We build welding cells for makers of frames and tubular steelwork. Their parts are large and mostly one-offs, so they want a gantry-mounted welding robot arm that comes to the work. We plan 60 a year.

1. Carry the arm at least 6 m along the work, 2.2 m across it and 2.2 m up and down. At the top, its foot must be at least 4 m above the floor.
2. Work arrives by crane and fork truck from one long side. Nothing may stand on that side.
3. Everything on the floor must fit a strip 10.5 m by 2 m. The crane leaves 6.5 m of height. The slab takes 8.5 t in all.
4. Arm reach: at least 1.8 m from its first axis to the wrist centre. Payload: 12 kg on an ISO 9409-1-50-4-M6 tool flange.
5. Travel at 300 mm/s level and 120 mm/s up and down.
6. Weld MIG/MAG at up to 300 A, with wire from 15 kg S300 spools. The torch cable must not snag inside frames. A torch collision must stop the robot.
7. Find the seams itself, and repeat the wire's position within 0.5 mm.
8. If any one part of the lift's drive fails, the load must not fall.
9. Two shifts, indoors at 5 to 40 °C, amid spatter and grinding dust. A torch cable should last a year.
10. Supply: 400 V three-phase, at most 14 kW for the robot. The control cabinet and welding power source stand apart and connect at floor level.
11. The arm is to be our own build, so that we can service it.

We have the workshops and suppliers usual for a builder of welding machinery: machining, turning and gear cutting, plate and sheet work, welding, heat treatment, foundries, forges, moulders, printing, coating, electronics assembly and catalogue parts.

# The design

## What the work zone asks

Three slides carry a six-axis arm. The hard case is the arm at the far end of its cross travel: every kilogram there tips the structure toward the work. I estimate boom and saddle at 1,080 kg, cross carriage at 145 kg and arm at 240 kg. With 12 kg of payload, the lift carries 1,477 kg × 9.81 = 14.5 kN.

## Carrying the arm from one side

| Choice | Option | Result |
|---|---|---|
| Carrier | Portal on two tracks | Loses: its second track stands on the loading side |
| | **Column on one track, with a boom** | Leaves that side open |
| Lift | Fixed boom, vertical ram | Loses: 4.0 m foot height + 2.2 m stroke + 0.65 m guide = 6.85 m, over the 6.5 m allowed |
| | **Boom rises on the column** | About 5.85 m, over its cables |
| Balance | Counterweight | Loses: about 1.5 t more for the track drive to move |
| | **None** | The lift motor gives about 7.7 of its 9.55 N m, friction included |
| Arm | Standing on the boom | Loses: the boom lies between arm and work |
| | **Hanging below it** | Works down and to all sides |
| Torch cable | Outside the wrist | Loses: its loop catches in frames |
| | **Through the wrist** | Needs a hollow last axis |

## Keeping a one-sided load stiff

The boom is a welded box, 540 wide and 380 deep, deeper at the root. With 3.9 kN at 3.2 m and I = 4.2 × 10⁸ mm⁴, FL³/3EI gives 0.5 mm of sag. That repeats, so the controller can correct it. The column is 640 × 1,000 in 12 mm plate.

On the lift, (10.6 kN × 1.5 m + 3.9 kN × 3.3 m) / 0.476 m / 2 puts about 30 kN on a guide block rated 94.5 kN. At the track, the same overhang pulls the rear rail up by about 20 kN in all. Plain wheels would lift off, so I use profile rails whose blocks hold both ways. The worst track block bears about 20 kN.

The track has two lines of 250 × 250 × 10 box beam on 20 feet, at most 1,240 apart. Up to three blocks stand in one span; at 20 kN each they bend a beam by about 0.09 mm. Each foot has two jack screws over a floor plate; the gap is grouted once the track is level.

## Nine drives

Slides run on racks. Rated output at the arm's joints is set by the reducer; each motor gives more through its gearing. Arm loads are estimates to be tested.

| Axis | Asked | Rated |
|---|---|---|
| X, track | 4.6 t × 1 m/s² = 4.6 kN | 6.7 kN |
| Z, lift | 14.5 kN | 18 kN |
| Y, boom | 0.4 t × 1 m/s² = 0.4 kN | 2.2 kN |
| J1 | acceleration only | 980 N m |
| J2 | 957 N m, arm straight out | 1,078 N m |
| J3 | 321 N m | 412 N m |
| J4 | 22 N m | 76 N m |
| J5 | 22 N m | 34 N m |
| J6 | 1.7 N m | 16 N m |

J1 to J3 have cycloidal reducers, and J4 to J6 strain wave units. The reducers' own bearings carry the links; a ball bearing in the fork's far cheek also supports the wrist. The boom's blocks see about 4 kN of their 60.2.

## Catching the boom if its drive fails

The lift pinion's radius is 63.65 mm, so 14.5 kN asks 923 N m of a gearbox rated 1,800. A 30 N m brake between motor and gearbox gives 30 × 140 / 0.06365 = 66 kN at the rack. The gearbox's own rating limits that to 1,800 / 0.06365 = 28 kN, still about twice the load. The brake also holds the boom while the motor is changed.

A brake can't help if the gearbox, key, pinion or rack breaks. An overspeed safety gear therefore runs on its own pinion, trips at 0.4 m/s and is rated 30 kN. If both pinions shared one rack, its break would let the boom fall, so the safety gear also has a rack of its own, facing the drive's. Its shaft stands 20 mm to the side, and each pinion clears the other's rack by 10 mm. Shifting the saddle closes one mesh as it opens the other. The two share only 0.2 mm of play, so the shoulders of both racks must be milled in one setting. Each rack's M12 screws stand every 105 mm, and four 12 mm dowels pass the weight into the column's pads. The second rack and its pads cost about 125 kg on the column.

## Taking a 16 mm cable through the wrist

A motor inside the wrist would block the cable. Both wrist motors therefore sit in the forearm and drive by belts. J6 continues through a cross shaft and two mitre gears to a hollow reducer. The cable has a 27 mm bore to itself, inside a steel sleeve with bell mouths.

The wrist bends from −105° to +130°. A horn of 80 mm radius, five cable diameters, guides the cable. Its loop then swings out through slots in the fork, and a rubber curtain behind them keeps spatter off the belts. A rotary joint in the torch mount lets the cable's end turn, so J4 and J6 don't wind it up.

The wire feeder sits behind the elbow and the spool on the cross carriage, so the wire passes no drag chain. A phenolic disc with separate screws on each side insulates the torch from the arm.

## Grease in a hanging joint

Upside down, J1's turret plugs lie at the bottom of its grease room. They serve as inlet and drain. The outlet is bored through the base's deck, above the reducer, so the room can fill.

## Pieces for 60 machines a year

This volume suits cut plate and sand castings. Patterns mostly get 2° of draft and 3 mm of machining stock.

| Pieces | Material | Process and what it asks |
|---|---|---|
| Track, column, boom | S355 | Sawn or cut, welded, stress relieved; rail seats milled afterwards on raised pads, each with a shoulder |
| Deck, saddle, cross carriage | S355 | Flame-cut 40 plate, faced to 39 on both sides |
| Rail covers, saddle cheeks | DC01 | Laser-cut, bent where needed, powder-coated |
| Base, turret | Ductile iron | Sand-cast, stress relieved, milled |
| Upper arm, elbow, forearm, wrist | A356 | Sand-cast round cores, milled; light, since J2 carries them |
| J1 gears | 42CrMo4 | Turned, hobbed, teeth hardened |
| Trunnion, cross shaft, tool flange | C45 | Turned, drilled or milled |
| Motor, belt and wrist covers | PA12 | Printed from powder, with no tool |
| Harness tube, torch spacer | 6061-T6 | Turned, anodised |
| Wrist sleeve | Stainless 304 | Turned from tube |
| Torch insulator | Phenolic laminate | Turned, milled |
| Brake board | FR4 | Etched and populated |

Motors, reducers, rails, racks, bellows, drag chains, feeder, torch and camera module are bought.

## Cables over nine axes

Three drag chains follow the slides; their cables start at a junction box beside the track. The arm's harness passes J1 through a 49 mm bore, then runs in a conduit to the elbow; J3's leads run inside the upper arm. The welding cable, gas hose and wire liner hang free from the cross carriage to the feeder. Two connectors of different sizes can't be swapped. A board in the base clamps the brake coils and backs up the encoders.

## Building and reaching it

The track is joined, levelled and anchored first. Rails, deck, column, saddle, boom and cross carriage follow. The arm is built from its foot out on a stand, then hung by four M16 screws and two dowels. Mastering pins set the zero of every axis. A 240 × 470 roof hatch reaches the lift's motor, and a central pump greases the slides.

## Against the brief

| Need | Verdict |
|---|---|
| 1. Travel, foot height | Met: 6.97, 2.5 and 2.5 m between limit switches; foot at 4.68 m |
| 2. Open side | Met: on the floor, nothing stands more than 0.29 m in front of the column's face |
| 3. Floor, height, mass | Floor met: about 9.1 × 1.8 m. Height met with the arm hanging: about 5.85 m; at the top of the lift a raised torch could come to about 6.55 m, over the limit, so the controller must hold it lower. Mass estimated at 7.0 to 7.5 t, to be weighed |
| 4. Reach | Met: 135 + 850 + √(1,020² + 200²) = 2,024 mm |
| 4. Payload, flange | Flange met; 12 kg is within every joint's rating by estimate, to be tested |
| 5. Speed | Met: 330 mm/s level; 143 mm/s lift at 3,000 rpm |
| 6. Welding | S300 spool and breakaway mount with switch fitted. Torch, cable and rotary joint are rated 350 A, but their duty cycle at 300 A isn't shown and must come from the suppliers. Snagging to be tested: the torch cable's loop leaves the fork at full bend, the camera's lead loops outside the wrist, and the feeder's cable, hose and liner hang free. The buyer must first name the smallest opening, so that these loops can be checked against it |
| 7. Seams, 0.5 mm | Camera fitted; repeatability to be tested |
| 8. Lift failure | Covered for motor, brake, gearbox, key, pinion and rack. The catch is to be tested |
| 9. Dust, spatter | Bellows, covers and shields fitted; duty to be tested. 5 to 40 °C isn't shown: the ratings of motors, greases and camera over that range must be confirmed |
| 9. Cable life | Not shown: the cable can bend tighter than its horn, so its guiding must change first; then to be tested |
| 10. Supply | 400 V and floor-level connection met; 14 kW to be tested, since motor ratings add up to 15.8 kW and the controller must limit joint peaks |
| 11. Own arm | Met |

Three faults must be cured, and their cures are not yet in the model: the J1 stop has a single M12 screw, no pad and the full ±175° range; nothing keeps the torch cable's loop to the horn's 80 mm; and J4, J5 and J6 have neither stops nor safety-rated limits.

These weak spots stay open:

- **Torch cable.** Left to its own spring, it may tighten to about 54 mm radius in passing, or 3.4 diameters. It also bears on the sleeve's steel mouth. It is a wearing part and needs a flexing test. Before that, the loop needs a guide that keeps it to the horn's 80 mm, or J5 must give up some range, and the mouth needs a softer lining.
- **J1 stop.** The ±175° range leaves no room for a pad. The stop is no buffer for a full-speed run, estimated at 860 J. It could break and let the arm run on, so before release it must be made stronger than its single M12 screw, and J1 must give up some of its range for a pad that takes this energy. A pad that gives 30 mm would press with 29 kN on average, or 5.2 kN m at the stop's radius of 180 mm, and cost nearly 10° at each end for its stroke alone. The pad, the lugs that bear this force and the new range have still to be worked out.
- **J2 and J3 stops.** Each is a single M10 screw with a 5 mm rubber sleeve. The force of a full-speed run has still to be worked out, and screw and sleeve enlarged if they can't take it.
- **J4, J5 and J6.** They have no mechanical stops; only the controller protects the leads there. Each must get a stop or a safety-rated limit to its range.
- **Special bought parts.** The sizes of the hollow J6 reducer and the rotary joint must be confirmed with suppliers.
- **Edges.** Many machined edges on the arm castings need deburring by hand.

design.py (build123d, millimetres) builds the pieces and their assembly, and ends with product, the parts list, where each made piece names the folder of its shop programs. Its other words: bodies: what moves as one, the first standing still; joins: how the copies of a body hold; joints: a tree, each at 0 in the pose drawn; stops: copies that meet at the end of a range; couples: gears, screws, belts and cables; cables: drawn only; order: each copy with the way it comes from, and how far; show: about six seconds of the product at work; stands: false if it is held, hung or bolted down; mounted: what a wall, door or bench holds; slings: cloth or cord fast to two bodies; yearly: how many are made in a year; spec: the ratings, loads, sizes and flows of such a product; drives: what moves each axis; tools: tool points with their payload; tolerances: datums, sizes and fits that matter, by piece. Part 1 of 6:

FILE: design.py
"""Nine-axis welding station: floor track (X), column lift (Z), boom (Y) and an inverted six-axis arm with torch and seam camera."""

import functools
import math
from bisect import bisect
from collections import defaultdict
from contextlib import contextmanager
from itertools import accumulate, product as combinations
from types import SimpleNamespace as Sizes

from build123d import *


X, Y, Z = Vector(1, 0, 0), Vector(0, 1, 0), Vector(0, 0, 1)

# ---- Screws are class 12.9 and go in with a medium thread lock, which also seals those that reach a grease room
# ISO 4762 head diameter, socket, coarse pitch, tap drill and clearance hole
HEAD = {3: 5.5, 4: 7, 5: 8.5, 6: 10, 8: 13, 10: 16, 12: 18, 16: 24, 20: 30}
SOCKET = {3: 2.5, 4: 3, 5: 4, 6: 5, 8: 6, 10: 8, 12: 10, 16: 14, 20: 17}
PITCH = {3: 0.5, 4: 0.7, 5: 0.8, 6: 1, 8: 1.25, 10: 1.5, 12: 1.75, 16: 2, 20: 2.5}
TAP_DRILL = {3: 2.5, 4: 3.3, 5: 4.2, 6: 5, 8: 6.8, 10: 8.5, 12: 10.2, 16: 14, 20: 17.5}
CLEAR = {3: 3.4, 4: 4.5, 5: 5.5, 6: 6.6, 8: 9, 10: 11, 12: 13.5, 16: 17.5, 20: 22}
PLUG_PITCH, SWITCH_PITCH, GLAND_PITCH = 1, 1, 1.5  # fine threads
POINT = 118  # angle of the drills' points
PLAY = 0.04  # a pilot is this much under its bore
SLIP = 0.05  # a hole that slips over a dowel is reamed this much larger
PRESS = 0.01  # interference of a bearing's ring, in its seat and on its shaft
O_RING_SQUEEZE, O_RING_WIDTH = 0.25, 1.3  # in cords; fills the recess to 80%
LEAD_IN = 0.5  # chamfer of seats and spigots
SEAL_LEAD_L, SEAL_LEAD_ANGLE = 1, 15  # taper that an O-ring slides over (ISO 3601-2)
EDGE_BREAK, HAND_HOLE = 0.5, 60  # chamfer of the cut edges that a hand meets on large plates; the least window that takes a hand
STOCK = 3  # machining stock on castings
DRAFT = 2  # degrees, on patterns
CAST_R = 5  # edges of castings; the inside corners that the pattern maker fillets with wax are drawn sharp

# ---- Linear axes
# Profile rails (DIN 645-1) with long flanged blocks: the rail and its screws, then the block
GUIDE_35 = Sizes(size=35, w=34, h=29, waist=25, pitch=80, m=8, sink=12, screw=30, top=48, gap=7.5, wide=100, body=68, flange=18, steel=106, length=138, holes=(62, 82), block_m=10, kn=60.2, kg_m=6.3, grams=2060)
GUIDE_45 = Sizes(size=45, w=45, h=38, waist=33, pitch=105, m=12, sink=17, screw=35, top=60, gap=9.5, wide=120, body=86, flange=22, steel=129, length=171, holes=(80, 100), block_m=12, kn=94.5, kg_m=10.4, grams=3690)
# Helical racks: from the pitch line to the back, height, pitch line to the screws; then the pinion of 24 teeth, with its hub, end washer and screw
RACK_3 = Sizes(module=3, w=26, h=29, hole=14, m=8, sink=12, screw=30, kg_m=5.9, d=76.4, hub=58, length=50, washer=(11, 48, 4), end=10, grams=1000)
RACK_5 = Sizes(module=5, w=34, h=49, hole=22, m=12, sink=13, screw=55, kg_m=13, d=127.3, hub=110, length=80, washer=(21, 90, 8), end=20, grams=4400)
GUIDES, RACKS = {"X": GUIDE_45, "Z": GUIDE_45, "Y": GUIDE_35}, {"X": RACK_3, "Z": RACK_5, "Y": RACK_3}
RAIL_L = {"X": 8820, "Z": 3570, "Y": 3520}
RACK_PITCH = {"X": 105, "Z": 105, "Y": 220}
MESH = {axis: rack.d / 2 + 0.1 for axis, rack in RACKS.items()}  # pitch line to the pinion's axis; it is set by shifting the slide on the screws of its blocks; on the lift this sets the drive's, and the distance between the shoulders of the two racks must leave the safety gear its own
PADS = {"X": 4, "Z": 2, "Y": 2}  # the seats are milled after welding, one pad's length at a setting
PAD_L = {axis: RAIL_L[axis] / count for axis, count in PADS.items()}
SHOULDER = 4  # stock on a pad; what stays of it lines up the rail and the rack
SLIDE_PLATE, SKIN, FACED = 39, 0.5, 2  # 40 plate, faced on both sides; stock on the flanges that are faced after welding
ZERO_PIN, SLIDE_PIN, FRAME_PIN, FOOT_PIN = 6, 10, 16, 12  # mastering pins of the arm and of the slides; dowels of the frame and of the arm's foot
BUFFER_D, BUFFER_L, STOP_T = 63, 50, 25
TRIP, SWITCH_OUT, SWITCH_GAP, SWITCH_BACK = 30, 14, 2.5, 10  # a limit trips this far before the buffer; its face stands out; air gap; behind the stop's face
DOG_W, DOG_T, DOG_L = 25, 12, BUFFER_L + TRIP + SWITCH_BACK
FRAME_T, FRAME_SCREW = 6, 5  # end frames of the bellows
PLEAT, FOLD, CLOTH, CUFF = 25, 36, 1.5, 6  # inset of the inner creases; cloth from crease to crease
FLAP = CUFF + CLOTH
PLEATS = 48  # each opens to 62, so a bellows reaches 2990
STACKS = {"lower": (228, 33), "upper": None, "inner": (70, 10), "outer": (135, 21)}  # length and number of the pleats that lie stacked
HANGER_W, HANGER_EVERY = 60, 4  # PVC frames in the boom's bellows, which slide on the rails: width; pleats from one to the next
CHAIN_SIDE, CHAIN_END, CHAIN_SCREWS, CHAIN_FOOT, SHOE_T = 8, 60, 32, 6, 10
BRACKET_T = 6

# ---- Track
TRACK_X, TRACK_L, GAUGE = 660, 9000, 900
FLOOR_PLATE, JACK_GAP = (220, (-290, -110), 10), 10  # each foot stands on two jack screws, over a plate on the floor
LEVEL = FLOOR_PLATE[2] + JACK_GAP  # heights count from the feet's undersides, this far above the floor
SPLICE_T = 20
BEAM, BEAM_WALL, BEAM_R, BEAM_L = 250, 10, 20, TRACK_L / 2 - SPLICE_T
BEAM_X = SPLICE_T + BEAM_L / 2  # from the joint to a beam's middle
FOOT_L, FOOT_W, FOOT_T, FOOT_PITCH, FOOT_OUT = 200, 330, 20, 1240, 255
FOOT_RIB = (115, 140, 12)  # out, up, thick
TIE, TIE_WALL, TIE_TOP = 150, 6, 245
BED_TOP = FOOT_T + BEAM
PAD_W, TRACK_PAD_T = 120, 16
X_RAIL_Y, X_RACK_Y = 40, 114
X_SEAT = BED_TOP + TRACK_PAD_T
COVER_T, COVER_TOP, COVER_H, COVER_W, COVER_L, COVER_EDGE = 2, 330, 165, 100, BEAM_L / 2, 55
COVER_SCREW_Z = 185
TREAD_W, TREAD_T, TREAD_RIM, TREAD_SHORT = 500, 4, 45, 110
END_T, END_H, X_BUFFER_Y = 20, 400, 250
FEET_X = [TRACK_X + (k - 3.5) * FOOT_PITCH for k in range(8)]
JOINT_FOOT_X = TRACK_X + SPLICE_T + FOOT_L / 2 + 10

# ---- X carriage, equipment rack and column
DECK_X, DECK_Y = (-1270, 600), (-115, 1095)
DECK_Z = X_SEAT + GUIDES["X"].top
DECK_TOP = DECK_Z + SLIDE_PLATE
X_BLOCKS_X = (-1120, -250, 250, 470)  # the worst bears 20 kN
X_DRIVE = Vector(-610, X_RACK_Y + MESH["X"], DECK_TOP)
TUBE, TUBE_WALL, TUBE_R = 40, 4, 6
STAND_X, STAND_Y, STAND_TOP, SHELF_T = (-1245, -835, -425), (-90, 470), 1112, 25
COLUMN_W, COLUMN_D, COLUMN_T = 640, 1000, 12
COLUMN_TOP = 5750
PLINTH_OUT, PLINTH_T = 80, 23
COLUMN_Z = DECK_TOP + PLINTH_T
GUSSET_H, GUSSET_W, GUSSET_TIP, GUSSET_T = 290, 70, 14, 12
GUSSET_X, GUSSET_Y = (-215, 0, 215), (40, 500, 960)
PORTS_Y, PORTS_Z, PORT = (400, 700), (753, 1834, 4500), (134, 92, 34)
SPARE_TAPS = ((725, 2070), (75, 1720), (740, 1530), (610, 1505))  # bolts to hang cables on: y, z
BULKHEADS_Z = (1300, 2400, 3500, 4600)

# ---- Lift
SADDLE_Z, SADDLE_H, Z_TRAVEL = 3290, 650, (-780, 1780)  # from buffer to buffer; 2500 between the limits
Z_PAD, Z_RAIL_X, Z_BLOCKS, PAD_LIP = (60, 46), 225, 238, 2
Z_RAIL_MID = SADDLE_Z + sum(Z_TRAVEL) / 2
LIFT_DRIVE_Z, SAFETY_GEAR_Z, CATCH_X = -115, 95, -20  # each pinion runs on a rack of its own; the safety gear stands aside, so that both clear the other's rack
SADDLE_BACK = -Z_PAD[1] - GUIDES["Z"].top
SADDLE_FRONT = SADDLE_BACK - SLIDE_PLATE
Z_BELLOWS_D, LEDGE_Z, LEDGE_T = 170, 1780, 10
SIDE_SHELF, SIDE_SHELF_Z, LUBRICATOR, LUBRICATOR_AT = ((COLUMN_W / 2, 845), (210, 750)), 1886, (170, 150, 175), (700, 305)
UPPER_SHELF_Z = 2190
SADDLE_W, CHEEK_T, CHEEK_BACK, CHEEK_BAR, CHEEK_BARS, CHEEK_SCREWS = 646, 3, 25, (10, 93, 30), (-10, 250), (-92, -30)
Z_DOG_X, Z_BUFFER_OUT, Z_CUFF = 140, 110, (-30, -85)
Z_CHAIN = Sizes(x=555, w=200, h=42, r=160, link=68, loop=2320, moving=3860, fixed=4360)

# ---- Boom
ROOT_W, ROOT_T, ROOT_BOLTS_X, ROOT_BOLT_PITCH = 660, 28, 300, 197
BOOM_ROOT = SADDLE_FRONT - ROOT_T
BOOM_TIP = -3930
BOOM_W, BOOM_T, BOOM_FLOOR, BOOM_LIP = 540, 8, 12, 8
BOOM_Z, BOOM_H, BOOM_SLOPE, BOOM_KNEE = 3015, 372, 9, -1015
HATCH, HATCH_Y, HATCH_Z = (110, 230), -290, 3310
ROOF_HATCH, ROOF_HATCH_AT, ROOF_HATCH_LAP = (240, 470), 400, 25  # over the lift's motor, up the slope from the knee
BOOM_BULKHEADS_Y = (-1200, -2200, -3100)
Y_PAD_X, Y_PAD_T, Y_RAIL_X, Y_RACK_X, Y_BLOCKS = (127, 241), 16, 150, 238, 120
Y_AT, Y_TRAVEL, CAR_L, CAR_X = -2335, (-1050, 1510), 388, (-264, 345)  # from buffer to buffer; 2500 between the limits
Y_STOP_W, Y_DOG_X = 110, 90
Y_SEAT = BOOM_Z - Y_PAD_T
CAR_TOP = Y_SEAT - GUIDES["Y"].top
CAR_Z = CAR_TOP - SLIDE_PLATE
Y_BELLOWS_H, Y_BELLOWS_START, Y_CUFF = 162, -400, (-30, -146)
Y_RAIL_MID = (Y_BELLOWS_START + BOOM_TIP) / 2  # the rails carry the bellows from end to end
Y_DRIVE = Vector(Y_RACK_X + MESH["Y"], Y_AT + 130, CAR_Z)
Y_CHAIN = Sizes(x=440, w=140, h=42, r=160, link=68, loop=-3080, moving=Y_AT - 60, fixed=-2165)
TROUGH_Y, TROUGH_Z, TROUGH_W, TROUGH_H, TROUGH_T, TROUGH_RIBS = (-3700, -1500), 3100, 162, 50, 3, (-3550, -2900, -2280, -1650)
JIB_X, JIB_Y, JIB_Z, JIB_W = (200, 720), -1100, 3555, 40  # the jib that leads the welding cable and the gas hose over the towing arm
LOOP_X, DROP_X = 780, 300  # their loop hangs outside the spool; they come down between the boom and its chain
TOW_X, TOW_W, TOW_T = (250, 552), 160, 8  # the arm that tows the boom's chain and carries the wire
SPOOL_D, SPOOL_W, SPOOL_Z = 340, 130, 320
X_CHAIN = Sizes(y=1330, w=200, h=85, r=150, link=91, loop=-1000, moving=510, fixed=1510)
TRAY_X, TRAY_W, TRAY_T, TRAY_WALL, ROLLER_X, JUNCTION = (-2460, 2600), 280, FLOOR_PLATE[2], (60, 4), 2380, (300, 200, 160)

# ---- Arm: x forward, z away from its foot. J2 lies D1 up and A1 out; A2 is the upper arm; A3 and D4 lead to the wrist centre
D1, A1, A2, A3, D4, D6 = 455, 135, 850, 200, 1020, 88
POSE = {"J1": 0, "J2": -34, "J3": 10, "J4": 8, "J5": -33, "J6": 40}
# The controller's ranges; J1, J2 and J3 have stops just beyond them
LIMITS = {"J1": (-175, 175), "J2": (-80, 155), "J3": (-172, 83), "J4": (-150, 150), "J5": (-105, 130), "J6": (-220, 220)}

# AC servos with brake and absolute encoder: flange, length, pilot, screw circle, screw, shaft, key
SERVO_130 = Sizes(side=130, length=230, lip=12, pilot=110, spigot=5, pcd=145, m=8, shaft=22, out=55, key=6, key_l=32, kw=3, nm=9.55, brake=12, grams=10500)
SERVO_100 = Sizes(side=100, length=150, lip=10, pilot=95, spigot=5, pcd=115, m=6, shaft=19, out=45, key=6, key_l=32, kw=1.5, nm=4.8, brake=8, grams=4800)
SERVO_400 = Sizes(side=60, length=118, lip=6, pilot=50, spigot=3, pcd=70, m=4, shaft=14, out=30, key=5, key_l=20, kw=0.4, nm=1.27, brake=1.3, grams=1600)
SERVO_200 = Sizes(side=60, length=106, lip=6, pilot=50, spigot=3, pcd=70, m=4, shaft=14, out=30, key=5, key_l=20, kw=0.2, nm=0.64, brake=1.3, grams=1200)
# Planetary gearboxes of the slides, and the lift's second brake and its safety gear
GEARBOXES = {"X": Sizes(side=142, length=95, body=128, lip=12, pilot=130, spigot=12, pcd=165, m=10, screw=30, journal=45, shaft=40, key=12, motor=SERVO_130, turn=-45, nm=500, kn=9, grams=11000),
             "Z": Sizes(side=220, length=230, body=200, lip=20, pilot=180, spigot=12, pcd=250, m=16, screw=50, journal=85, shaft=75, key=20, motor=SERVO_130, turn=-45, nm=1800, kn=50, grams=55000),
             "Y": Sizes(side=110, length=85, body=98, lip=12, pilot=90, spigot=12, pcd=130, m=8, screw=30, journal=45, shaft=32, key=10, motor=SERVO_100, turn=-45, nm=290, kn=6, grams=5500)}
LIFT_BRAKE = Sizes(side=130, length=95, body=128, lip=12, pilot=110, spigot=5, pcd=145, m=8, journal=45, motor=SERVO_130, turn=45, nm=30, grams=7500)
SAFETY_GEAR = Sizes(side=180, length=200, body=170, lip=16, pilot=150, spigot=12, pcd=215, m=12, screw=35, journal=85, grams=30000)
SLIDE_RATIO = {"X": 30, "Z": 140, "Y": 20}
# Reducers, z = 0 on the flange's seat: flange, its screws, body below and above, output face and its screws, input shaft
J1_UNIT = Sizes(od=244, ft=20, pcd=226, n=12, m=8, body=204, below=38, above=12, out=170, rise=37, opcd=140, on=12, om=10, shaft=80, tail=46, bore=58, ratio=36.75, grams=17000)
J2_UNIT = Sizes(od=244, ft=20, pcd=226, n=12, m=8, body=204, below=38, above=12, out=170, rise=37, opcd=140, on=12, om=10, shaft=42, tail=44, bore=0, ratio=161, grams=17400)
J3_UNIT = Sizes(od=186, ft=16, pcd=173, n=12, m=6, body=156, below=43, above=9, out=126, rise=30, opcd=98, on=8, om=10, shaft=36, tail=52, bore=0, ratio=105, grams=9300)
J4_UNIT = Sizes(od=172, ft=10, pcd=161, n=8, m=5, body=130, below=25, above=0, out=150, rise=25, opcd=136, on=8, om=6, shaft=58, tail=50, bore=50, ratio=50, grams=3800)
J5_UNIT = Sizes(od=93, ft=8, pcd=84, n=8, m=4, body=72, below=0, above=12, out=56, rise=25, opcd=37, on=6, om=5, shaft=14, tail=22, bore=0, ratio=80, grams=750)
J6_UNIT = Sizes(od=84, ft=6, pcd=76, n=8, m=3, body=66, below=21, above=5, out=50, rise=17, opcd=41, on=8, om=4, shaft=37, tail=33, bore=31, ratio=50, grams=780)
RECESS = 3  # depth of the pilots on the reducers' outputs

BASE_SIDE, BASE_T, BASE_BOLTS, BASE_D, BASE_H, BASE_WALL, BASE_DECK = 350, 28, 284, 326, 205, 12, 172
BOX_W, BOX_OUT, BOX_H, BOX_PORT = 180, 190, 156, (130, 112)
BASE_LUGS = (((-182, -120), 76, 142), ((120, 174), 50, 138))  # name plate and lifting lug: x, half width, height
TURRET_Z, TURRET_D, J1_Z, TURRET_ROOF, TURRET_TOP = 208, 338, 230, 312, 330
MODULE, PINION_TEETH, WHEEL_TEETH, WHEEL_T, BACKLASH = 2, 22, 80, 16, 0.1
J1_MOTOR_ANGLE = 28.5 * 360 / WHEEL_TEETH  # over a gap of the wheel
GUARD_D, GUARD_H = 170, 105
SLEEVE_D, SLEEVE_BORE, SEAL = 55, 49, (70, 8)  # harness tube through J1 and its lip seal
HARD_COAT = 0.05  # hard anodising under the seal's lip adds this to the tube's diameter
BASE_O_RING = 60  # one on each side of the base's deck closes J1's grease room round the tube
VENT_ANGLE, VENT_Z, VENT_D = 30, 183, 8  # J1's grease outlet lies in the deck, which is the room's top on a hanging arm
DRUM_D, DRUM_LIP, J2_Y, J2_MOTOR_Y = 290, -66, -35, 30
FIN, FIN_AT, FIN_Y, FIN_RIM = (205, 180), (-215, 335), (-42, 12), 38
# Upper arm: along, front, back, inner face, outer face, fullness
ARM_PARTING = 138
ARM_ROWS = [(-114, -114, 114, 84, 178, 6), (20, -112, 116, 84, 180, 6), (120, -88, 124, 84, 183, 5), (260, -42, 142, 87, 188, 4), (410, -11, 158, 91, 194, 3.5),
            (560, 3, 157, 97, 198, 3.5), (690, -10, 136, 99, 200, 4), (780, -52, 106, 100, 200, 5), (842, -84, 88, 100, 200, 6), (935, -85, 85, 100, 200, 6)]
ARM_WALL, ARM_FLOOR, ARM_WAY, HUB_D = 9, 22, 44, {"J2": 220, "J3": 162}
ARM_HOLLOW, POCKET_WALL = (135, 716, 748), 12  # the hollow's start, its end at the front and at the back; the wall between it and a pocket
POCKETS = {"J2": ((0, 0, 95), (128, 32, 58)), "J3": ((A2, 0, 63), (772, 30, 38))}  # two circles each: along, back, radius
CLAMPS = ((222, 72, 190), (672, 68, 202))  # seats of the conduit clamps: along, back, out
CLAMP_SCREWS, CONDUIT_D = 64, 40
J3_Y, J3_MOTOR_Y, ELBOW_D, HOOD_D, HOOD_L = -62, 2, 192, 172, 158
CUP_REAR, CUP_LEDGE, J4_X, CUP_FRONT, CUP_R, CUP_WALL, BULGE_R = 25, 151, 205, 246, 93, 12, 69
LEDGE_DEEP = 12  # from the seat of the J4 motor's plate to the belt's room
INLET, INLET_Y, INLET_D, ELBOW_WEB = (165, 135), -96, 104, (-36, 12)
INLET_WAY = Sizes(d=46, knee=18, end=Vector(125, -45, 155))  # the harness slants past the J4 gear's seat into the cup
REAR_T, FEEDER = 8, (215, 130, 160)
TUBE_D, TUBE_BORE, TUBE_FLANGE, FORK_REAR, FORK_BOLTS = 112, 96, 14, 555, (88, 98)
FORK_W, FORK_H, FORK_WALL, FORK_GAP, FORK_SEAM, FORK_WAIST, FORK_R, FORK_THROAT = 110, 122, 8, 87, 866, (965, 94), 54, 912
MOTOR_DROP, WINDOW, PLATE, PLATE_SCREWS = 20, 64, (97, 60, 5), (78, 40)
PLATE_SLOT = (-1.5, 4)  # a motor slides out to tension its belt, and in to free it
SIDE_COVER_H, SHELL = 35, 2.5
# HTD 5M belts, 9 wide
BELT_PITCH, BELT_W, BELT_BACK, BELT_LAND, BELT_TOOTH = 5, 9, 1.1, 0.57, 2.0
PULLEY_TEETH, J4_PULLEY_TEETH, PULLEY_HUB, PULLEY_FACE, PULLEY_RIM, PULLEY_OUT = 20, 44, 8, 10.6, 1.2, 9
BELT_TEETH = {"J4": 77, "J5": 120, "J6": 155}
WRIST_W, WRIST_R, WRIST_NECK, WRIST_NOSE, J6_X, WRIST_ROOM, NOSE_ROOM, GEAR_FLOOR = 82, 42, 74, 98, 56, 48, 58, 16.5
TORCH_CABLE, CABLE_SLOT = 16, 24  # the cable, and the width of its way in wrist and fork
HORN_X, HORN_R = 8, 5 * TORCH_CABLE  # the cable's bend begins in the J6 sleeve, and goes on over a horn that is walled off from the gears
LOOP_SLOTS = (866, 813)  # its loop passes a slot in the fork's -z or +z wall, which begins here with a lip of the horn's radius
HORN, LIP = Sizes(lean=30, sweep=21, rim=90), Sizes(lean=10, sweep=10, rim=70)  # degrees: the slope at the start, the flank, the rounded end
TRUNNION, TRUNNION_PCD, TRUNNION_IN, TRUNNION_LIP = (60, 78, 10), 54, 33, 3  # bearing 6812
CROSS_BEARING, CROSS_SHOULDER = (15, 24, 5), 21  # 6802, with clearance C3 since both rings are pressed
MITRE_MODULE, MITRE_TEETH, MITRE_FACE, MITRE_SEAT, MITRE_FLAT = 1.5, 30, 6, 35, 0.5
J4_SLEEVE = Sizes(bore=43, od=48.5, collar=88, t=3, length=80)  # keeps the cables off the spinning input shaft
J6_SLEEVE = Sizes(bore=27, od=30, start=7, length=75, mouth_r=7)  # a bell-mouthed steel tube, bonded into the wrist and borne in the tool flange
FLANGE_D, FLANGE_PCD, FLANGE_PILOT, FLANGE_RECESS = 63, 50, 31.5, 6  # ISO 9409-1-50-4-M6
SPACER_L, RING_T, INSULATOR_T, MOUNT_D, MOUNT_L = 58, 12, 22, 62, 56
INSULATOR_BORE, INSULATOR_SPIGOT = 22, 28
SWIVEL = Sizes(d=28, length=36, m=14, pitch=1, stud=12, stem=18, collar=22, collar_t=4, out=12, play=0.05)  # a rotary joint in the torch mount: its case screws into the torch, its stem takes the cable
HOLDER, NECK_NUT, NECK, NOZZLE = (40, 62), (31, 52), (22, 75), (22, 13, 85)  # diameters and length
# Seam camera and its bracket: x away from the torch, z along it from the flange
BRACKET = [(34, 70), (52, 70), (58, 110), (80, 180), (80, 204), (34, 204)]
BRACKET_Y, BRACKET_SCREWS, CARRIER_T = (4, 24), ((43, 130), (55, 130), (43, 162), (61, 162)), 6
PROJECTOR = ((24, 78), (-22, 24), (206, 290))
CAMERA, CAMERA_WALL, LID_T, LENS_D = ((82, 160), (-34, 24), (206, 346)), 6, 3, 30
BOARD, BOARD_T, BOARD_HOLES, STANDOFF = (80, 60), 1.6, (72, 18), 40  # brake and battery board
BOARD_PLUGS = {"return": (-26, 14), "outputs": (-5, -1), "brakes": (-13.75, -23), "encoders": (23, 1)}  # first pins: right and down from its middle
CELL_AT, HOLDER_PINS, HOLDER_PEGS = (2, 17.5), 37.8, 17  # the backup cell, likewise


# ======== Features
CUTS = {}  # for each piece: its blank, and what is machined out of it
_open = []


def piece(function):
    """Builds a piece once, and keeps the list of its machined features."""
    @functools.cache
    @functools.wraps(function)
    def built(*sizes):
        _open.append(Sizes(blank=None, cuts=[]))
        shape = function(*sizes)
        CUTS[id(shape)] = record = _open.pop()
        record.blank = record.blank or shape
        return shape
    return built


def machined(kind, **sizes):
    record = _open[-1]
    record.blank = record.blank or BuildPart._get_context().part
    record.cuts.append(Sizes(kind=kind, **sizes))


def facing(point, up):
    up = Vector(up)
    across = Y if abs(up.X) > 0.9 else X
    return Plane(Vector(point), (across - up * across.dot(up)).normalized(), up)


def both(size, middle=0):
    return middle - size, middle + size


def grid(xs, ys, zs):
    return [Vector(*p) for p in combinations(*(v if isinstance(v, (tuple, list)) else [v] for v in (xs, ys, zs)))]


def ring(plane, pcd, count, phase=0, z=0):
    turns = [math.radians(phase + 360 * k / count) for k in range(count)]
    return [plane.from_local_coords((pcd / 2 * math.cos(a), pcd / 2 * math.sin(a), z)) for a in turns]


def row(length, pitch, middle=0):
    count = int((length - 80) // pitch) + 1
    return [middle + (k - (count - 1) / 2) * pitch for k in range(count)]


def moved(points, by):
    return [p + by for p in points]


def block(xs, ys, zs, mode=Mode.ADD):
    with Locations(tuple(sum(v) / 2 for v in (xs, ys, zs))):
        Box(*(abs(b - a) for a, b in (xs, ys, zs)), mode=mode)


def turned(profile, planes=(Plane.XY,), mode=Mode.ADD):
    """Revolves (diameter, z) corners about the z of each plane."""
    outline = Face(Wire.make_polygon([(d / 2, 0, z) for d, z in profile]))
    solid = Solid.revolve(outline, 360, Axis.Z)
    add([solid.moved(plane.location) for plane in planes], mode=mode)


def rod(plane, d, z0, z1, d1=None, mode=Mode.ADD):
    turned([(0, z0), (d, z0), (d1 or d, z1), (0, z1)], [plane], mode)


def drafted(plane, d, z0, z1, mode=Mode.ADD):
    """A round boss of a pattern, d across at z0."""
    rod(plane, d, z0, z1, d - 2 * abs(z1 - z0) * math.tan(math.radians(DRAFT)), mode)


def outline(*corners, r=0):
    with BuildSketch() as sketch:
        Polygon(*(corners if Face(Wire.make_polygon(corners)).normal_at().Z > 0 else corners[::-1]), align=None)
        if r:
            fillet(sketch.vertices(), r)
    return sketch.sketch


def panel(us, vs, r=0):
    return outline((us[0], vs[0]), (us[1], vs[0]), (us[1], vs[1]), (us[0], vs[1]), r=r)


def teardrop(a, b, grow=0):
    """The outline round two circles (u, v, radius)."""
    (p, r), (q, s) = ((Vector(c[0], c[1]), c[2] + grow) for c in (a, b))
    way, lean = (q - p).normalized(), math.degrees(math.acos((r - s) / (q - p).length))
    left, right = way.rotate(Axis.Z, lean), way.rotate(Axis.Z, -lean)
    with BuildSketch() as sketch:
        with BuildLine():
            ThreePointArc(p + left * r, p - way * r, p + right * r)
            Line(p + right * r, q + right * s)
            ThreePointArc(q + right * s, q + way * s, q + left * s)
            Line(q + left * s, p + left * r)
        make_face()
    return sketch.sketch


def laid_on(plane, sketch, z=0):
    return sketch.faces()[0].moved(plane.offset(z).location)


def slab(plane, sketch, z0, z1, taper=0, mode=Mode.ADD):
    extrude(laid_on(plane, sketch, z0), abs(z1 - z0), dir=plane.z_dir * math.copysign(1, z1 - z0), taper=taper, mode=mode)


def tip(d):
    return d / 2 / math.tan(math.radians(POINT / 2))


def drill(points, up, d, depth, through=True, ream=False):
    """Holes that start at the points, on a face that looks toward up."""
    machined("drill", points=points, up=up, d=d, depth=depth, through=through, ream=ream)
    turned([(0, 1), (d, 1), (d, -depth - through), (0, -depth - through - tip(d))], [facing(p, up) for p in points], Mode.SUBTRACT)


def tap(points, up, m, depth, through=False, fine=None):
    """Threads, drilled two pitches deeper; the tap goes two pitches past a through hole. fine: the pitch, if it isn't coarse."""
    pitch, core = (fine, m - fine) if fine else (PITCH[m], TAP_DRILL[m])
    machined("tap", points=points, up=up, m=m, depth=depth, through=through, pitch=pitch, core=core, fine=fine)
    depth += 2 * pitch * through
    end = depth + 2 * pitch
    turned([(0, 1), (m, 1), (m, -depth), (core, -depth), (core, -end), (0, -end - tip(core))], [facing(p, up) for p in points], Mode.SUBTRACT)


def bore(points, up, d, depth, above=STOCK + 1, cored=0, fit=False, broken=False):
    """A round seat, depth below the points; with no depth, a spot face. A fit has a lead-in, and so has a mouth whose edge is broken."""
    machined("bore", points=points, up=up, d=d, depth=depth, above=above, cored=cored, fit=fit, broken=broken)
    mouth = [(d + 2 * LEAD_IN, above), (d + 2 * LEAD_IN, 0), (d, -LEAD_IN)] if fit or broken else [(d, above)]
    turned([(0, above), *mouth, (d, -depth), (0, -depth)], [facing(p, up) for p in points], Mode.SUBTRACT)


def o_ring_depth(cord):
    return round((1 - O_RING_SQUEEZE) * cord, 1)


def sealed_seat(point, up, d, depth, cord, cored=0):
    """A pilot's seat with the recess for an O-ring at its mouth."""
    sink = o_ring_depth(cord)
    bore([point], up, d + 2 * O_RING_WIDTH * cord, sink, 1, cored)
    bore([point - up * sink], up, d, depth - sink, 1, cored, True)


def keyseat(plane, length, w, depth):
    machined("keyseat", plane=plane, up=plane.z_dir, length=length, w=w, depth=depth)
    with BuildSketch() as slot:
        SlotOverall(length, w)
    slab(plane, slot.sketch, -depth, 1, mode=Mode.SUBTRACT)


def pocket(plane, size, r, depth, above=STOCK + 1):
    machined("pocket", plane=plane, up=plane.z_dir, size=size, r=r, depth=depth, above=above)
    slab(plane, panel(both(size[0] / 2), both(size[1] / 2), r), -depth, above, mode=Mode.SUBTRACT)


def skim(plane, size, above=STOCK + 1, wall=0):
    """A face that is open all round, or has a shoulder on the side wall * y."""
    machined("skim", plane=plane, up=plane.z_dir, size=size, above=above, wall=wall)
    slab(plane, panel(both(size[0] / 2), both(size[1] / 2)), 0, above, mode=Mode.SUBTRACT)


def skim_halves(plane, size, above):
    """A whole face, in two halves, so that the plate is clamped on the other."""
    for u in both(size[0] / 4 + 0.5):
        skim(plane.shift_origin(plane.from_local_coords((u, 0, 0))), (size[0] / 2 + 1, size[1] + 2), above)


def slide_plate(plane, sketch):
    """It rises from the plane."""
    box = sketch.bounding_box()
    middle = plane.from_local_coords(box.center())
    slab(plane, sketch, -SKIN, SLIDE_PLATE + SKIN)
    for face in (facing(middle, -plane.z_dir), facing(middle + plane.z_dir * SLIDE_PLATE, plane.z_dir)):
        skim_halves(face, (box.size.X, box.size.Y), SKIN)


def back_face(plane, d, reach, width):
    """The far side of a flange or a wall: from d out to reach, width below the plane."""
    machined("back face", plane=plane, up=plane.z_dir, d=d, reach=reach, width=width)
    turned([(d, 0), (reach, 0), (reach, -width), (d, -width)], [plane], Mode.SUBTRACT)


def break_edges(*ups, windows=False):
    """Chamfers the outlines of the outermost faces that look these ways, and their windows if these lie open."""
    flats, edges = BuildPart._get_context().faces().filter_by(GeomType.PLANE), []
    for up in ups:
        faces = flats.filter_by(lambda f: f.normal_at().dot(up) > 0.9999).group_by(Axis(Vector(), up))[-1]
        outer = [face.outer_wire() for face in faces]
        inner = [rim for face in faces for rim in face.inner_wires() if windows and rim.length > HAND_HOLE * math.pi]
        machined("edge break", up=up, outer=outer, inner=inner)
        edges += [edge for rim in outer + inner for edge in rim.edges() if edge not in edges]
    chamfer(edges, EDGE_BREAK)


def plain_holes(points, up, d, depth):
    """Holes of bought and printed pieces."""
    turned([(0, 0.5), (d, 0.5), (d, -depth), (0, -depth)], [facing(p, up) for p in points], Mode.SUBTRACT)


def threads(points, up, m, depth):
    return [{"male": False, "d": m, "pitch": PITCH[m], "from": list(p), "to": list(p - up * depth)} for p in points]


def angle_profile(legs, t, r, angle=90):
    """Bent sheet, seen along its bend: the outer faces meet at the origin, the first leg runs along +u and the second is turned by angle toward +v."""
    half = math.tan(math.radians(angle / 2))
    way = Vector(-1, 0).rotate(Axis.Z, -angle)
    inward, corner = way.rotate(Axis.Z, -90), Vector(t * half, t)
    with BuildSketch() as sketch:
        Polygon((0, 0), (legs[0], 0), (legs[0], t), corner, way * legs[1] + inward * t, way * legs[1], align=None)
        fillet(sketch.vertices().sort_by_distance((0, 0))[0], r + t)
        fillet(sketch.vertices().filter_by(lambda v: (Vector(v) - corner).length < 0.01), r)
    return sketch.sketch


def bent(plane, legs, t, length, angle=90, third=0):
    """Sheet that is bent along the plane's z, its middle on the plane. A third leg, at the end of the first, makes it a channel."""
    r = 1.5 * t
    slab(plane, angle_profile((legs[0] / (2 if third else 1), legs[1]), t, r, angle), -length / 2, length / 2)
    if third:
        slab(Plane(plane.from_local_coords((legs[0], 0, 0)), -plane.x_dir, -plane.z_dir), angle_profile((legs[0] / 2, third), t, r), -length / 2, length / 2)
    machined("bend", plane=plane, legs=legs, t=t, r=r, length=length, angle=angle, third=third)


ALONG_X = Plane.YZ  # sketches on it: (y, z)
SIDE_ON = Plane.XZ  # sketches: (x, z); its normal is -y


# ======== Lofted bodies
def cross_section(x, y0, y1, z0, z1, n, mid, slope, side):
    """The outline across X at x: y0 to y1 wide at height mid, z0 to z1 high. n: 2 an ellipse, 3 full, 6 nearly square; (above, below) if they differ. Both halves lean in from mid by slope, the draft."""
    y, half, edges = (y0 + y1) / 2, (y1 - y0) / 2, []
    for high, power in zip((z1 - mid, z0 - mid), n if isinstance(n, tuple) else (n, n)):
        if abs(high) < 1e-6:
            edges.append(Edge.make_line((x, y1, mid), (x, y0, mid)))
            continue
        lean = min(slope * abs(high), 0.6 * half)
        turns = [k * math.pi / 400 for k in range(401)]
        rise = [abs(math.sin(t)) ** (2 / power) if 0 < k < 400 else 0 for k, t in enumerate(turns)]
        fine = [Vector(x, y + (half - lean * r) * math.copysign(abs(math.cos(t)) ** (2 / power), math.cos(t)), mid + high * r) for t, r in zip(turns, rise)]
        run = [0, *accumulate((b - a).length for a, b in zip(fine, fine[1:]))]
        spots = [(bisect(run, s := run[-1] * k / 12) - 1, s) for k in range(1, 12)]
        points = [fine[0], *(fine[i] + (fine[i + 1] - fine[i]) * ((s - run[i]) / (run[i + 1] - run[i])) for i, s in spots), fine[-1]]
        ways = [Vector(0, -lean, way * high).normalized() * (run[-1] / 12) for way in (1, -1)]
        edges.append(Edge.make_spline(points, ways, parameters=list(range(13)), scale=False))
    return Wire([edges[side < 0], Edge.make_line((x, y0, mid), (x, y1, mid))] if side else edges)


def rounded(s, depth, how):
    """Rows that close the end s over depth: a "dome", a barrel about "y" or "z" (which narrows at its tip, for draft), or "flat" with an edge of that radius."""
    x, y0, y1, z0, z1, n, mid = s
    y, out = (y0 + y1) / 2, []
    for f in (0.12, 0.2, 0.3, 0.4, 0.5, 0.6, 0.7, 0.8, 0.87, 0.93, 0.97, 0.99, 1):
        fy, fz = {"dome": (f, f), "y": (1, f), "z": (f, 1 - (1 - f) ** 4 * 1.3), "flat": (1, 1)}[how]
        edge = abs(depth) * (1 - f) * (how == "flat")
        out.append((x + depth * (1 - math.sqrt(1 - f * f)), y + (y0 - y) * fy + edge, y + (y1 - y) * fy - edge, mid + (z0 - mid) * fz + edge, mid + (z1 - mid) * fz - edge, n, mid))
    return out


def even(rows):
    """Rows at even steps, on curves that pass through the given ones and never overshoot them: a loft through uneven sections bulges."""
    flat = [(*r[:5], *(r[5] if isinstance(r[5], tuple) else (r[5], r[5])), r[6]) for r in rows]
    steps = [math.hypot(b[0] - a[0], max(abs(v - u) for u, v in zip(a[1:5], b[1:5]))) for a, b in zip(flat, flat[1:])]
    rates = [[(v - u) / h for u, v in zip(a, b)] for a, b, h in zip(flat, flat[1:], steps)]
    slopes = [rates[0], *([2 * p * q / (p + q) if p * q > 0 else 0 for p, q in zip(a, b)] for a, b in zip(rates, rates[1:])), rates[-1]]
    out, count = [], min(max(round(sum(steps) / 15), 20), 40)
    for i in range(count):
        s, k = i * sum(steps) / (count - 1), 0
        while k < len(steps) - 1 and s > steps[k]:
            s, k = s - steps[k], k + 1
        t, h = s / steps[k], steps[k]
        r = [(1 + 2 * t) * (1 - t) ** 2 * a + t * (1 - t) ** 2 * h * p + t * t * (3 - 2 * t) * b + t * t * (t - 1) * h * q for a, b, p, q in zip(flat[k], flat[k + 1], slopes[k], slopes[k + 1])]
        out.append((*r[:5], (r[5], r[6]), r[7]))
    return out


def laid(rows, wall, start, end, past):
    rows = [(*r[:5], r[5] if len(r) > 5 else 2.5, r[6] if len(r) > 6 else (r[3] + r[4]) / 2) for r in rows]
    if wall:
        slope = lambda k, i: (rows[min(k + 1, len(rows) - 1)][i] - rows[max(k - 1, 0)][i]) / (rows[min(k + 1, len(rows) - 1)][0] - rows[max(k - 1, 0)][0])
        rows = [(r[0], *(r[i] + wall * math.hypot(1, slope(k, i)) * (1 if i % 2 else -1) for i in range(1, 5)), *r[5:]) for k, r in enumerate(rows)]
    for way, how in ((1, start), (-1, end)):
        first, rest = (rows[0], rows[1:]) if way > 0 else (rows[-1], rows[-2::-1])
        first = (first[0] + way * (wall if how else -past * bool(wall)), *first[1:])
        rows = ((rounded(first, way * max(how[0] - wall, 1), how[1]) if how else [first]) + rest)[::way]
    return even(rows)


def body(rows, wall=0.0, start=None, end=None, side=0, past=1.0, draft=1.5, at=Plane.XY):
    """A smooth solid along X through rows (x, y0, y1, z0, z1, n, mid); n and mid may be left off; mid = z0 (a flat bottom) is for solid bodies with square or dome ends only.
    start, end: (depth, "dome", "y", "z" or "flat") closes that end inside the first or last x, round or with an edge radius, and the next row lies further in than depth; None cuts it square and leaves it open.
    With wall: the room inside, which runs past an open end. side: 1 or -1 gives only what lies above or below mid; a room then reaches 1 past it, so that a half shell is the one less the other. at: where X, Y and Z lie."""
    rows = [(*r[:6], r[6] - side * bool(wall)) for r in laid(rows, wall, start, end, past)]
    near = [(rows[max(k - 1, 0)], rows[min(k + 1, len(rows) - 1)]) for k in range(len(rows))]
    steep = [min(math.hypot(1, max(abs(b[1] - a[1]), abs(b[2] - a[2])) / (b[0] - a[0])), 4) for a, b in near]
    return Solid.make_loft([at * cross_section(*r, math.tan(math.radians(draft)) * s, side) for r, s in zip(rows, steep)])


@piece
def make_cap_screw(m, length):
    with BuildPart() as screw:
        turned([(0, -length), (m, -length), (m, 0), (HEAD[m], 0), (HEAD[m], m), (0, m)])
        with BuildSketch(Plane.XY.offset(m)):
            RegularPolygon(SOCKET[m] / 2, 6, major_radius=False)
        extrude(amount=-m / 2, mode=Mode.SUBTRACT)
    return screw.part


@piece
def make_set_screw(m, length):
    with BuildPart() as screw:
        rod(Plane.XY, m, -length, 0)
        with BuildSketch():
            RegularPolygon(m / 4, 6, major_radius=False)
        extrude(amount=-length / 3, mode=Mode.SUBTRACT)
    return screw.part


@piece
def make_dowel(d, length):
    with BuildPart() as pin:
        turned([(0, 0), (d - 1, 0), (d, 0.5), (d, length - 0.5), (d - 1, length), (0, length)])
    return pin.part


HEXAGON = {6: (10, 5.2), 16: (24, 14.8)}  # ISO 4032: across flats, height


@piece
def make_nut(m):
    with BuildPart() as nut:
        with BuildSketch():
            RegularPolygon(HEXAGON[m][0] / 2, 6, major_radius=False)
            Circle(m / 2, mode=Mode.SUBTRACT)
        extrude(amount=HEXAGON[m][1])
    return nut.part


JACK_L = 60


@piece
def make_jack_screw():
    with BuildPart() as screw:
        with BuildSketch():
            RegularPolygon(HEXAGON[16][0] / 2, 6, major_radius=False)
        extrude(amount=10)
        rod(Plane.XY, 16, -JACK_L, 0)
    return screw.part


@piece
def make_anchor():
    with BuildPart() as anchor:  # the part of it that stands above the floor
        turned([(0, -FOOT_T - LEVEL), (20, -FOOT_T - LEVEL), (20, 0), (37, 0), (37, 3), (20, 3), (20, 36), (0, 36)])
        with BuildSketch(Plane.XY.offset(3)):
            RegularPolygon(15, 6, major_radius=False)
        extrude(amount=16)
    return anchor.part


@piece
def make_bearing_ring(sizes, outer):
    d, od, width = sizes
    middle = d + (od - d) / 3
    low, high = (middle + 0.1, od) if outer else (d, middle - 0.1)
    with BuildPart() as race:
        turned([(low, 0), (high, 0), (high, width), (low, width)])
    return race.part


def rail_section(guide, play):
    w, n, h = guide.w / 2 + play, guide.waist / 2 + play, guide.h
    half = [(w, -play), (w, h * 0.45), (n, h * 0.58), (n, h * 0.68), (w, h * 0.8), (w, h + play)]
    return outline(*half, *[(-y, z) for y, z in half[::-1]])


@piece
def make_rail(axis):
    guide, length = GUIDES[axis], RAIL_L[axis]
    with BuildPart() as rail:
        slab(ALONG_X, rail_section(guide, 0), -length / 2, length / 2)
        with Locations(*grid(row(length, guide.pitch), 0, guide.h)):
            CounterBoreHole(CLEAR[guide.m] / 2, HEAD[guide.m] / 2 + 1, guide.sink, guide.h)
    return rail.part


def block_taps(guide):
    return grid(both(guide.holes[0] / 2), both(guide.holes[1] / 2), guide.top)


@piece
def make_guide_block(axis):
    g = GUIDES[axis]
    with BuildPart() as guide:
        block(both(g.length / 2), both(g.body / 2 - 1), (g.gap, g.top - 2))
        block(both(g.steel / 2), both(g.body / 2), (g.gap, g.top))
        block(both(g.steel / 2), both(g.wide / 2), (g.top - g.flange, g.top))
        slab(ALONG_X, rail_section(g, 0.15), -g.length, g.length, mode=Mode.SUBTRACT)
        plain_holes(block_taps(g), Z, g.block_m, g.flange)
    return guide.part


def pad_middles(axis):
    return [(k + 0.5) * PAD_L[axis] - RAIL_L[axis] / 2 for k in range(PADS[axis])]


RACK_PINS = both(5.5 * RACK_PITCH["Z"])  # dowels pass the boom's weight from the lift's rack into each pad

LIFT_RACK_PINS = grid([x + middle for middle in pad_middles("Z") for x in RACK_PINS], -RACK_5.hole, RACK_5.h)


@piece
def make_rack(axis):
    r, length = RACKS[axis], RAIL_L[axis]
    with BuildPart() as rack:  # drawn to its pitch line, y = 0; the teeth face +y
        block(both(length / 2), (-r.w, 0), (0, r.h))
        with Locations(*grid(row(length, RACK_PITCH[axis]), -r.hole, r.h)):
            CounterBoreHole(CLEAR[r.m] / 2, HEAD[r.m] / 2 + 1, r.sink, r.h)
        if axis == "Z":
            plain_holes(LIFT_RACK_PINS, Z, FOOT_PIN, r.h)
    return rack.part


KEY_GAP = 0.3  # over a key; its flanks fit without play (JS9), since every drive reverses
CLAMPED_KEY_PLAY = 0.15  # beside a key in a clamping hub, where the clamp carries the torque


def key_top(d, key):
    return d / 2 + {5: 2, 6: 2.5, 10: 3, 12: 3, 20: 4.5}[key]


def keyed(d, key, z0, z1, mode=Mode.ADD, play=0):
    """A shaft with its parallel key (DIN 6885), or the bore that takes it."""
    hub = mode == Mode.SUBTRACT
    rod(Plane.XY, d if hub else d - 0.02, z0, z1, mode=mode)
    block((0, key_top(d, key) + KEY_GAP * hub), both(key / 2 + play), (z0, z1), mode)


KEY_L = 12


@piece
def make_parallel_key():
    with BuildPart() as key:
        with BuildSketch():
            SlotOverall(KEY_L, SERVO_200.key)
        extrude(amount=SERVO_200.key)
    return key.part


PINION_OUT = {axis: SLIDE_PLATE + guide.top - 2 for axis, guide in GUIDES.items()}  # from the gearbox's face to the pinion's end
SHAFT_END = {axis: Z * (out - 0.5) for axis, out in PINION_OUT.items()}  # short of the pinion's end, for the washer to clamp it


def make_rack_pinion(axis):
    rack, box, out = RACKS[axis], GEARBOXES[axis], PINION_OUT[axis]
    with BuildPart() as pinion:  # drawn to its pitch circle
        rod(Plane.XY, rack.d, out - rack.h, out)
        rod(Plane.XY, rack.hub, out - rack.length, out)
        keyed(box.shaft, box.key, 0, out, Mode.SUBTRACT)
    return pinion.part


def corners(unit, z):
    return ring(Plane.XY, unit.pcd, 4, 45, z)


def octagon(side, cut):
    a, b = side / 2, side / 2 - cut
    return outline((a, b), (b, a), (-b, a), (-a, b), (-a, -b), (-b, -a), (b, -a), (a, -b))


def frame_cut(unit):
    """The corner that is left off a square body, for its screws' heads."""
    return round(unit.side - (unit.pcd - HEAD[unit.m] - 2) / math.sqrt(2))


def servo_socket(servo):
    return Vector(-servo.side / 2 - (14 if servo.side > 60 else -1), 0, -0.62 * servo.length)


REAR_TAPS = grid(0, both(57), -0.84 * SERVO_130.length)


def make_servo_stator(servo):
    side, length, cut = servo.side, servo.length, frame_cut(servo)
    with BuildPart() as stator:  # z = 0 on the flange; the shaft points to +z
        slab(Plane.XY, octagon(side, side / 16), -servo.lip, 0)
        slab(Plane.XY, octagon(side - 2, cut - 1), -0.84 * length, -servo.lip)
        turned([(0, -length), (0.66 * side, -length), (0.74 * side, 0.03 * side - length), (0.74 * side, -0.84 * length), (0, -0.84 * length)])  # encoder
        rod(Plane.XY, servo.pilot - PLAY, 0, servo.spigot)
        if side > 60:  # cooling grooves, power and encoder sockets
            with Locations((0, 0, -0.36 * length)):
                with PolarLocations(side / 2, 4):
                    with GridLocations(1, side / 7, 1, 3):
                        Box(8, side / 20, 0.5 * length, mode=Mode.SUBTRACT)
            block((servo_socket(servo).X, 0), both(side / 6), both(side / 8, servo_socket(servo).Z))
            rod(facing((-0.3 * side, 0, -0.92 * length), -X), 0.12 * length, 0, 0.2 * side + 10)
        plain_holes(corners(servo, 0), Z, CLEAR[servo.m], servo.lip)
        if servo is SERVO_130:
            plain_holes(REAR_TAPS, -Z, 5, 12)
        turned([(0, -0.8 * length), (servo.shaft + 0.2, -0.8 * length), (servo.shaft + 0.2, -0.6 * length), (0.56 * side + 1, -0.6 * length), (0.56 * side + 1, -servo.lip - 4),
                (servo.shaft + 0.2, -servo.lip - 4), (servo.shaft + 0.2, 6), (0, 6)], mode=Mode.SUBTRACT)
    return stator.part


def make_servo_rotor(servo):
    with BuildPart() as rotor:
        rod(Plane.XY, servo.shaft - 0.02, 1 - 0.8 * servo.length, servo.out)
        rod(Plane.XY, 0.56 * servo.side, 1 - 0.6 * servo.length, -servo.lip - 5)
        keyed(servo.shaft, servo.key, servo.out - servo.key_l, servo.out)
    return rotor.part


def motor_seat(box):
    return Plane(Pos(0, 0, -box.length) * Rot(0, 0, box.turn))


def make_gearbox_case(box):
    motor = box.motor
    with BuildPart() as case:  # z = 0 on the output flange; the motor's flange is turned clear of its screws
        slab(Plane.XY, octagon(box.side, 8), -box.lip, 0)
        rod(Plane.XY, box.body, 22 - box.length, -box.lip)
        slab(motor_seat(box), octagon(motor.side, motor.side / 16), 0, 22)
        rod(Plane.XY, box.pilot - PLAY, 0, box.spigot)
        plain_holes(corners(box, 0), Z, CLEAR[box.m], box.lip)
        plain_holes(ring(motor_seat(box), motor.pcd, 4, 45), -Z, motor.m, 20)
        turned([(0, -box.length), (motor.pilot, -box.length), (motor.pilot, 6 - box.length), (36, 6 - box.length), (36, 7.8 - box.length), (45, 7.8 - box.length), (45, 13), (0, 13)], mode=Mode.SUBTRACT)
        rod(Plane.XY, box.journal, motor.out + 6 - box.length, 13, mode=Mode.SUBTRACT)
    return case.part


def make_gearbox_input(box):
    motor = box.motor
    with BuildPart() as sleeve:  # the sun gear's clamping hub, with a way for the key; its collar and the plug over its screw are left out
        rod(Plane.XY, 44.6, 8 - box.length, motor.out + 6 - box.length)
        keyed(motor.shaft, motor.key, -box.length, motor.out + 1 - box.length, Mode.SUBTRACT, CLAMPED_KEY_PLAY)
    return sleeve.part


def pinion_shaft(axis, start):
    rack, box = RACKS[axis], GEARBOXES[axis]
    with BuildPart() as shaft:
        rod(Plane.XY, box.journal - 0.4, start, PINION_OUT[axis] - rack.length)
        keyed(box.shaft, box.key, PINION_OUT[axis] - rack.length, SHAFT_END[axis].Z)
        plain_holes([SHAFT_END[axis]], Z, rack.end, 2 * rack.end + 2)
    return shaft.part


def make_gearbox_output(axis):
    return pinion_shaft(axis, GEARBOXES[axis].motor.out + 6.2 - GEARBOXES[axis].length)


def make_safety_gear_case():
    gear = SAFETY_GEAR
    with BuildPart() as case:  # flyweights throw in a cone brake if the boom drops; z = 0 on its flange
        slab(Plane.XY, octagon(gear.side, 8), -gear.lip, 0)
        turned([(0, -gear.length), (0.6 * gear.body, -gear.length), (0.6 * gear.body, -0.7 * gear.length), (gear.body, -0.6 * gear.length), (gear.body, -gear.lip), (0, -gear.lip)])
        rod(Plane.XY, gear.pilot - PLAY, 0, gear.spigot)
        plain_holes(corners(gear, 0), Z, CLEAR[gear.m], gear.lip)
        rod(Plane.XY, gear.journal, -gear.length / 2, 13, mode=Mode.SUBTRACT)
    return case.part


def make_safety_gear_shaft():
    return pinion_shaft("Z", 0.2 - SAFETY_GEAR.length / 2)


def make_lift_brake_shaft():
    motor = LIFT_BRAKE.motor
    with BuildPart() as shaft:  # a hub for the motor's shaft, and a shaft like it
        add(make_gearbox_input(LIFT_BRAKE))
        rod(Plane.XY, 44.6, motor.out + 6 - LIFT_BRAKE.length, LIFT_BRAKE.spigot + 0.8)
        rod(Plane.XY, motor.shaft - 0.02, 0, motor.out)
        keyed(motor.shaft, motor.key, motor.out - motor.key_l, motor.out)
    return shaft.part


def case_screws(unit, plane=Plane.XY, z=0):
    return ring(plane, unit.pcd, unit.n, 180 / unit.n, z)


def output_screws(unit, plane=Plane.XY, z=0):
    return ring(plane, unit.opcd, unit.on, 180 / unit.on, unit.rise + z)


def output_depth(unit):
    return min(2 * unit.om + 2, unit.rise - unit.ft - 1) if unit.out > unit.body else 2 * unit.om + 2


def reducer_core(unit):
    return min(unit.out, unit.body - 12)


def make_reducer_case(unit):
    body, top, low = unit.body - PLAY, unit.ft + unit.above, -unit.below
    with BuildPart() as case:
        rod(Plane.XY, unit.od, 0, unit.ft)
        rod(Plane.XY, body, low, top)
        turned([(0, low), (unit.shaft + 0.4, low), (unit.shaft + 0.4, low + 4), (reducer_core(unit) + 0.4, low + 4), (reducer_core(unit) + 0.4, top), (0, top)], mode=Mode.SUBTRACT)
        plain_holes(case_screws(unit, z=unit.ft), Z, CLEAR[unit.m], unit.ft + 0.5)
    return case.part


def make_reducer_output(unit):
    low, neck = 4.4 - unit.below, unit.ft + unit.above + 0.5
    with BuildPart() as output:
        rod(Plane.XY, reducer_core(unit) - PLAY, low, neck)
        rod(Plane.XY, unit.out - PLAY, neck, unit.rise)
        rod(Plane.XY, unit.shaft + 0.4, low, unit.ft + 0.5, mode=Mode.SUBTRACT)
        rod(Plane.XY, unit.shaft + 10.4, low, low + 3, mode=Mode.SUBTRACT)
        if unit.bore:
            rod(Plane.XY, unit.bore, low, unit.rise, mode=Mode.SUBTRACT)
        plain_holes(output_screws(unit), Z, unit.om, output_depth(unit))
    return output.part


WHEEL_SCREWS = ring(Plane.XY, 69, 6, 0, -J1_UNIT.tail)


def make_reducer_input(unit, motor=None):
    with BuildPart() as shaft:
        rod(Plane.XY, unit.shaft - 0.02, -unit.tail, unit.ft)
        rod(Plane.XY, unit.shaft + 10, 4.2 - unit.below, 7.2 - unit.below)
        if unit.bore:
            rod(Plane.XY, unit.bore, -unit.tail, unit.ft, mode=Mode.SUBTRACT)
        if motor:
            keyed(motor.shaft, motor.key, -unit.tail, 0, Mode.SUBTRACT)
        if unit is J1_UNIT:
            plain_holes(WHEEL_SCREWS, -Z, 5, 12)
        if unit is J5_UNIT:
            keyed(unit.shaft, SERVO_200.key, -unit.tail, SERVO_200.key_l - unit.tail)
        if unit is J6_UNIT:  # the gear's seat has a shoulder and two flats
            seat = (-unit.tail, MITRE_HUB[1] - J6_X)
            turned([(MITRE_SEAT - 0.02, seat[0]), (unit.shaft, seat[0]), (unit.shaft, seat[1]), (MITRE_SEAT - 0.02, seat[1])], mode=Mode.SUBTRACT)
            flat = (MITRE_SEAT / 2 - MITRE_FLAT, unit.shaft)
            block(flat, both(unit.shaft), seat, Mode.SUBTRACT)
            block(both(unit.shaft), flat, seat, Mode.SUBTRACT)
    return shaft.part


def pitch_radius(teeth):
    return teeth * BELT_PITCH / (2 * math.pi)


def belt_centres(joint):
    """The distance between the pulleys, for the belt's length."""
    r1, r2 = pitch_radius(PULLEY_TEETH), pitch_radius(J4_PULLEY_TEETH if joint == "J4" else PULLEY_TEETH)
    free = BELT_TEETH[joint] * BELT_PITCH - math.pi * (r1 + r2)
    return (free + math.sqrt(free ** 2 - 8 * (r2 - r1) ** 2)) / 4


def belt_path(joint, s, h):
    """The point s along the belt and h outside its pitch line; the motor's pulley is at the origin, the driven one along +x."""
    r1, r2, c = pitch_radius(PULLEY_TEETH), pitch_radius(J4_PULLEY_TEETH if joint == "J4" else PULLEY_TEETH), belt_centres(joint)
    a = math.asin((r1 - r2) / c)
    run, wrap = c * math.cos(a), r2 * (math.pi - 2 * a)
    if s < run:
        return (r1 + h) * math.sin(a) + s * math.cos(a), (r1 + h) * math.cos(a) - s * math.sin(a)
    if s < run + wrap:
        t = math.pi / 2 - a - (s - run) / r2
        return c + (r2 + h) * math.cos(t), (r2 + h) * math.sin(t)
    if s < 2 * run + wrap:
        s -= run + wrap
        return c + (r2 + h) * math.sin(a) - s * math.cos(a), -(r2 + h) * math.cos(a) - s * math.sin(a)
    t = a - math.pi / 2 - (s - 2 * run - wrap) / r1
    return (r1 + h) * math.cos(t), (r1 + h) * math.sin(t)


def pulley_phase(joint, driven):
    """How far a pulley is turned for a groove to lie under a tooth of the belt."""
    c = belt_centres(joint) * driven
    teeth = [belt_path(joint, (k + 0.5) * BELT_PITCH, 0) for k in range(BELT_TEETH[joint])]
    x, y = (max if driven else min)(teeth)
    return math.degrees(math.atan2(y, x - c))


BELT_Z = PULLEY_HUB + PULLEY_RIM + PULLEY_FACE / 2


@piece
def make_belt(joint):
    flank = [(-1.5, 0), (-0.6, BELT_TOOTH), (0.6, BELT_TOOTH), (1.5, 0)]
    inside = [belt_path(joint, (k + 0.5) * BELT_PITCH + u, 0.08 - BELT_LAND - depth) for k in range(BELT_TEETH[joint]) for u, depth in flank]
    small, large = pitch_radius(PULLEY_TEETH), pitch_radius(J4_PULLEY_TEETH if joint == "J4" else PULLEY_TEETH)
    with BuildPart() as belt:
        slab(Plane.XY, teardrop((0, 0, small), (belt_centres(joint), 0, large), BELT_BACK), *both(BELT_W / 2, BELT_Z))
        slab(Plane.XY, outline(*inside), *both(BELT_W / 2, BELT_Z), mode=Mode.SUBTRACT)
    return belt.part


def pulley_hub(d):
    return d + 12


def pulley_screw(d):
    return Vector(0, pulley_hub(d) / 2, PULLEY_HUB / 2)


@piece
def make_pulley(teeth, d, key=0, rims=2):
    """With one rim, the belt slides on over its end."""
    r, top = pitch_radius(teeth) - BELT_LAND, PULLEY_HUB + 2 * PULLEY_RIM + PULLEY_FACE
    with BuildPart() as pulley:
        with BuildSketch(Plane.XY.offset(PULLEY_HUB + PULLEY_RIM)):
            Circle(r)
            with PolarLocations(r, teeth):
                Polygon((0.3, 1.85), (-2.2, 0.9), (-2.2, -0.9), (0.3, -1.85), align=None, mode=Mode.SUBTRACT)
        extrude(amount=PULLEY_FACE)
        rod(Plane.XY, pulley_hub(d), 0, PULLEY_HUB)
        for z in (PULLEY_HUB, top - PULLEY_RIM)[:rims]:
            rod(Plane.XY, round(2 * r + 5), z, z + PULLEY_RIM)
        rod(Plane.XY, d, 0, top, mode=Mode.SUBTRACT)
        if key:
            keyed(d, key, 0, top, Mode.SUBTRACT)
        plain_holes([pulley_screw(d)], Y, 4, 7)
    return pulley.part


MITRE_R, MITRE_HUB = MITRE_MODULE * MITRE_TEETH / 2, (25, 33)


def mitre_screws(d):
    """Each with its direction: two on the hollow shaft's flats, one beside the cross shaft's key."""
    return [(way * (d / 2 + 5) + Z * sum(MITRE_HUB) / 2, way) for way in ((X, Y) if d == MITRE_SEAT else (Y,))]
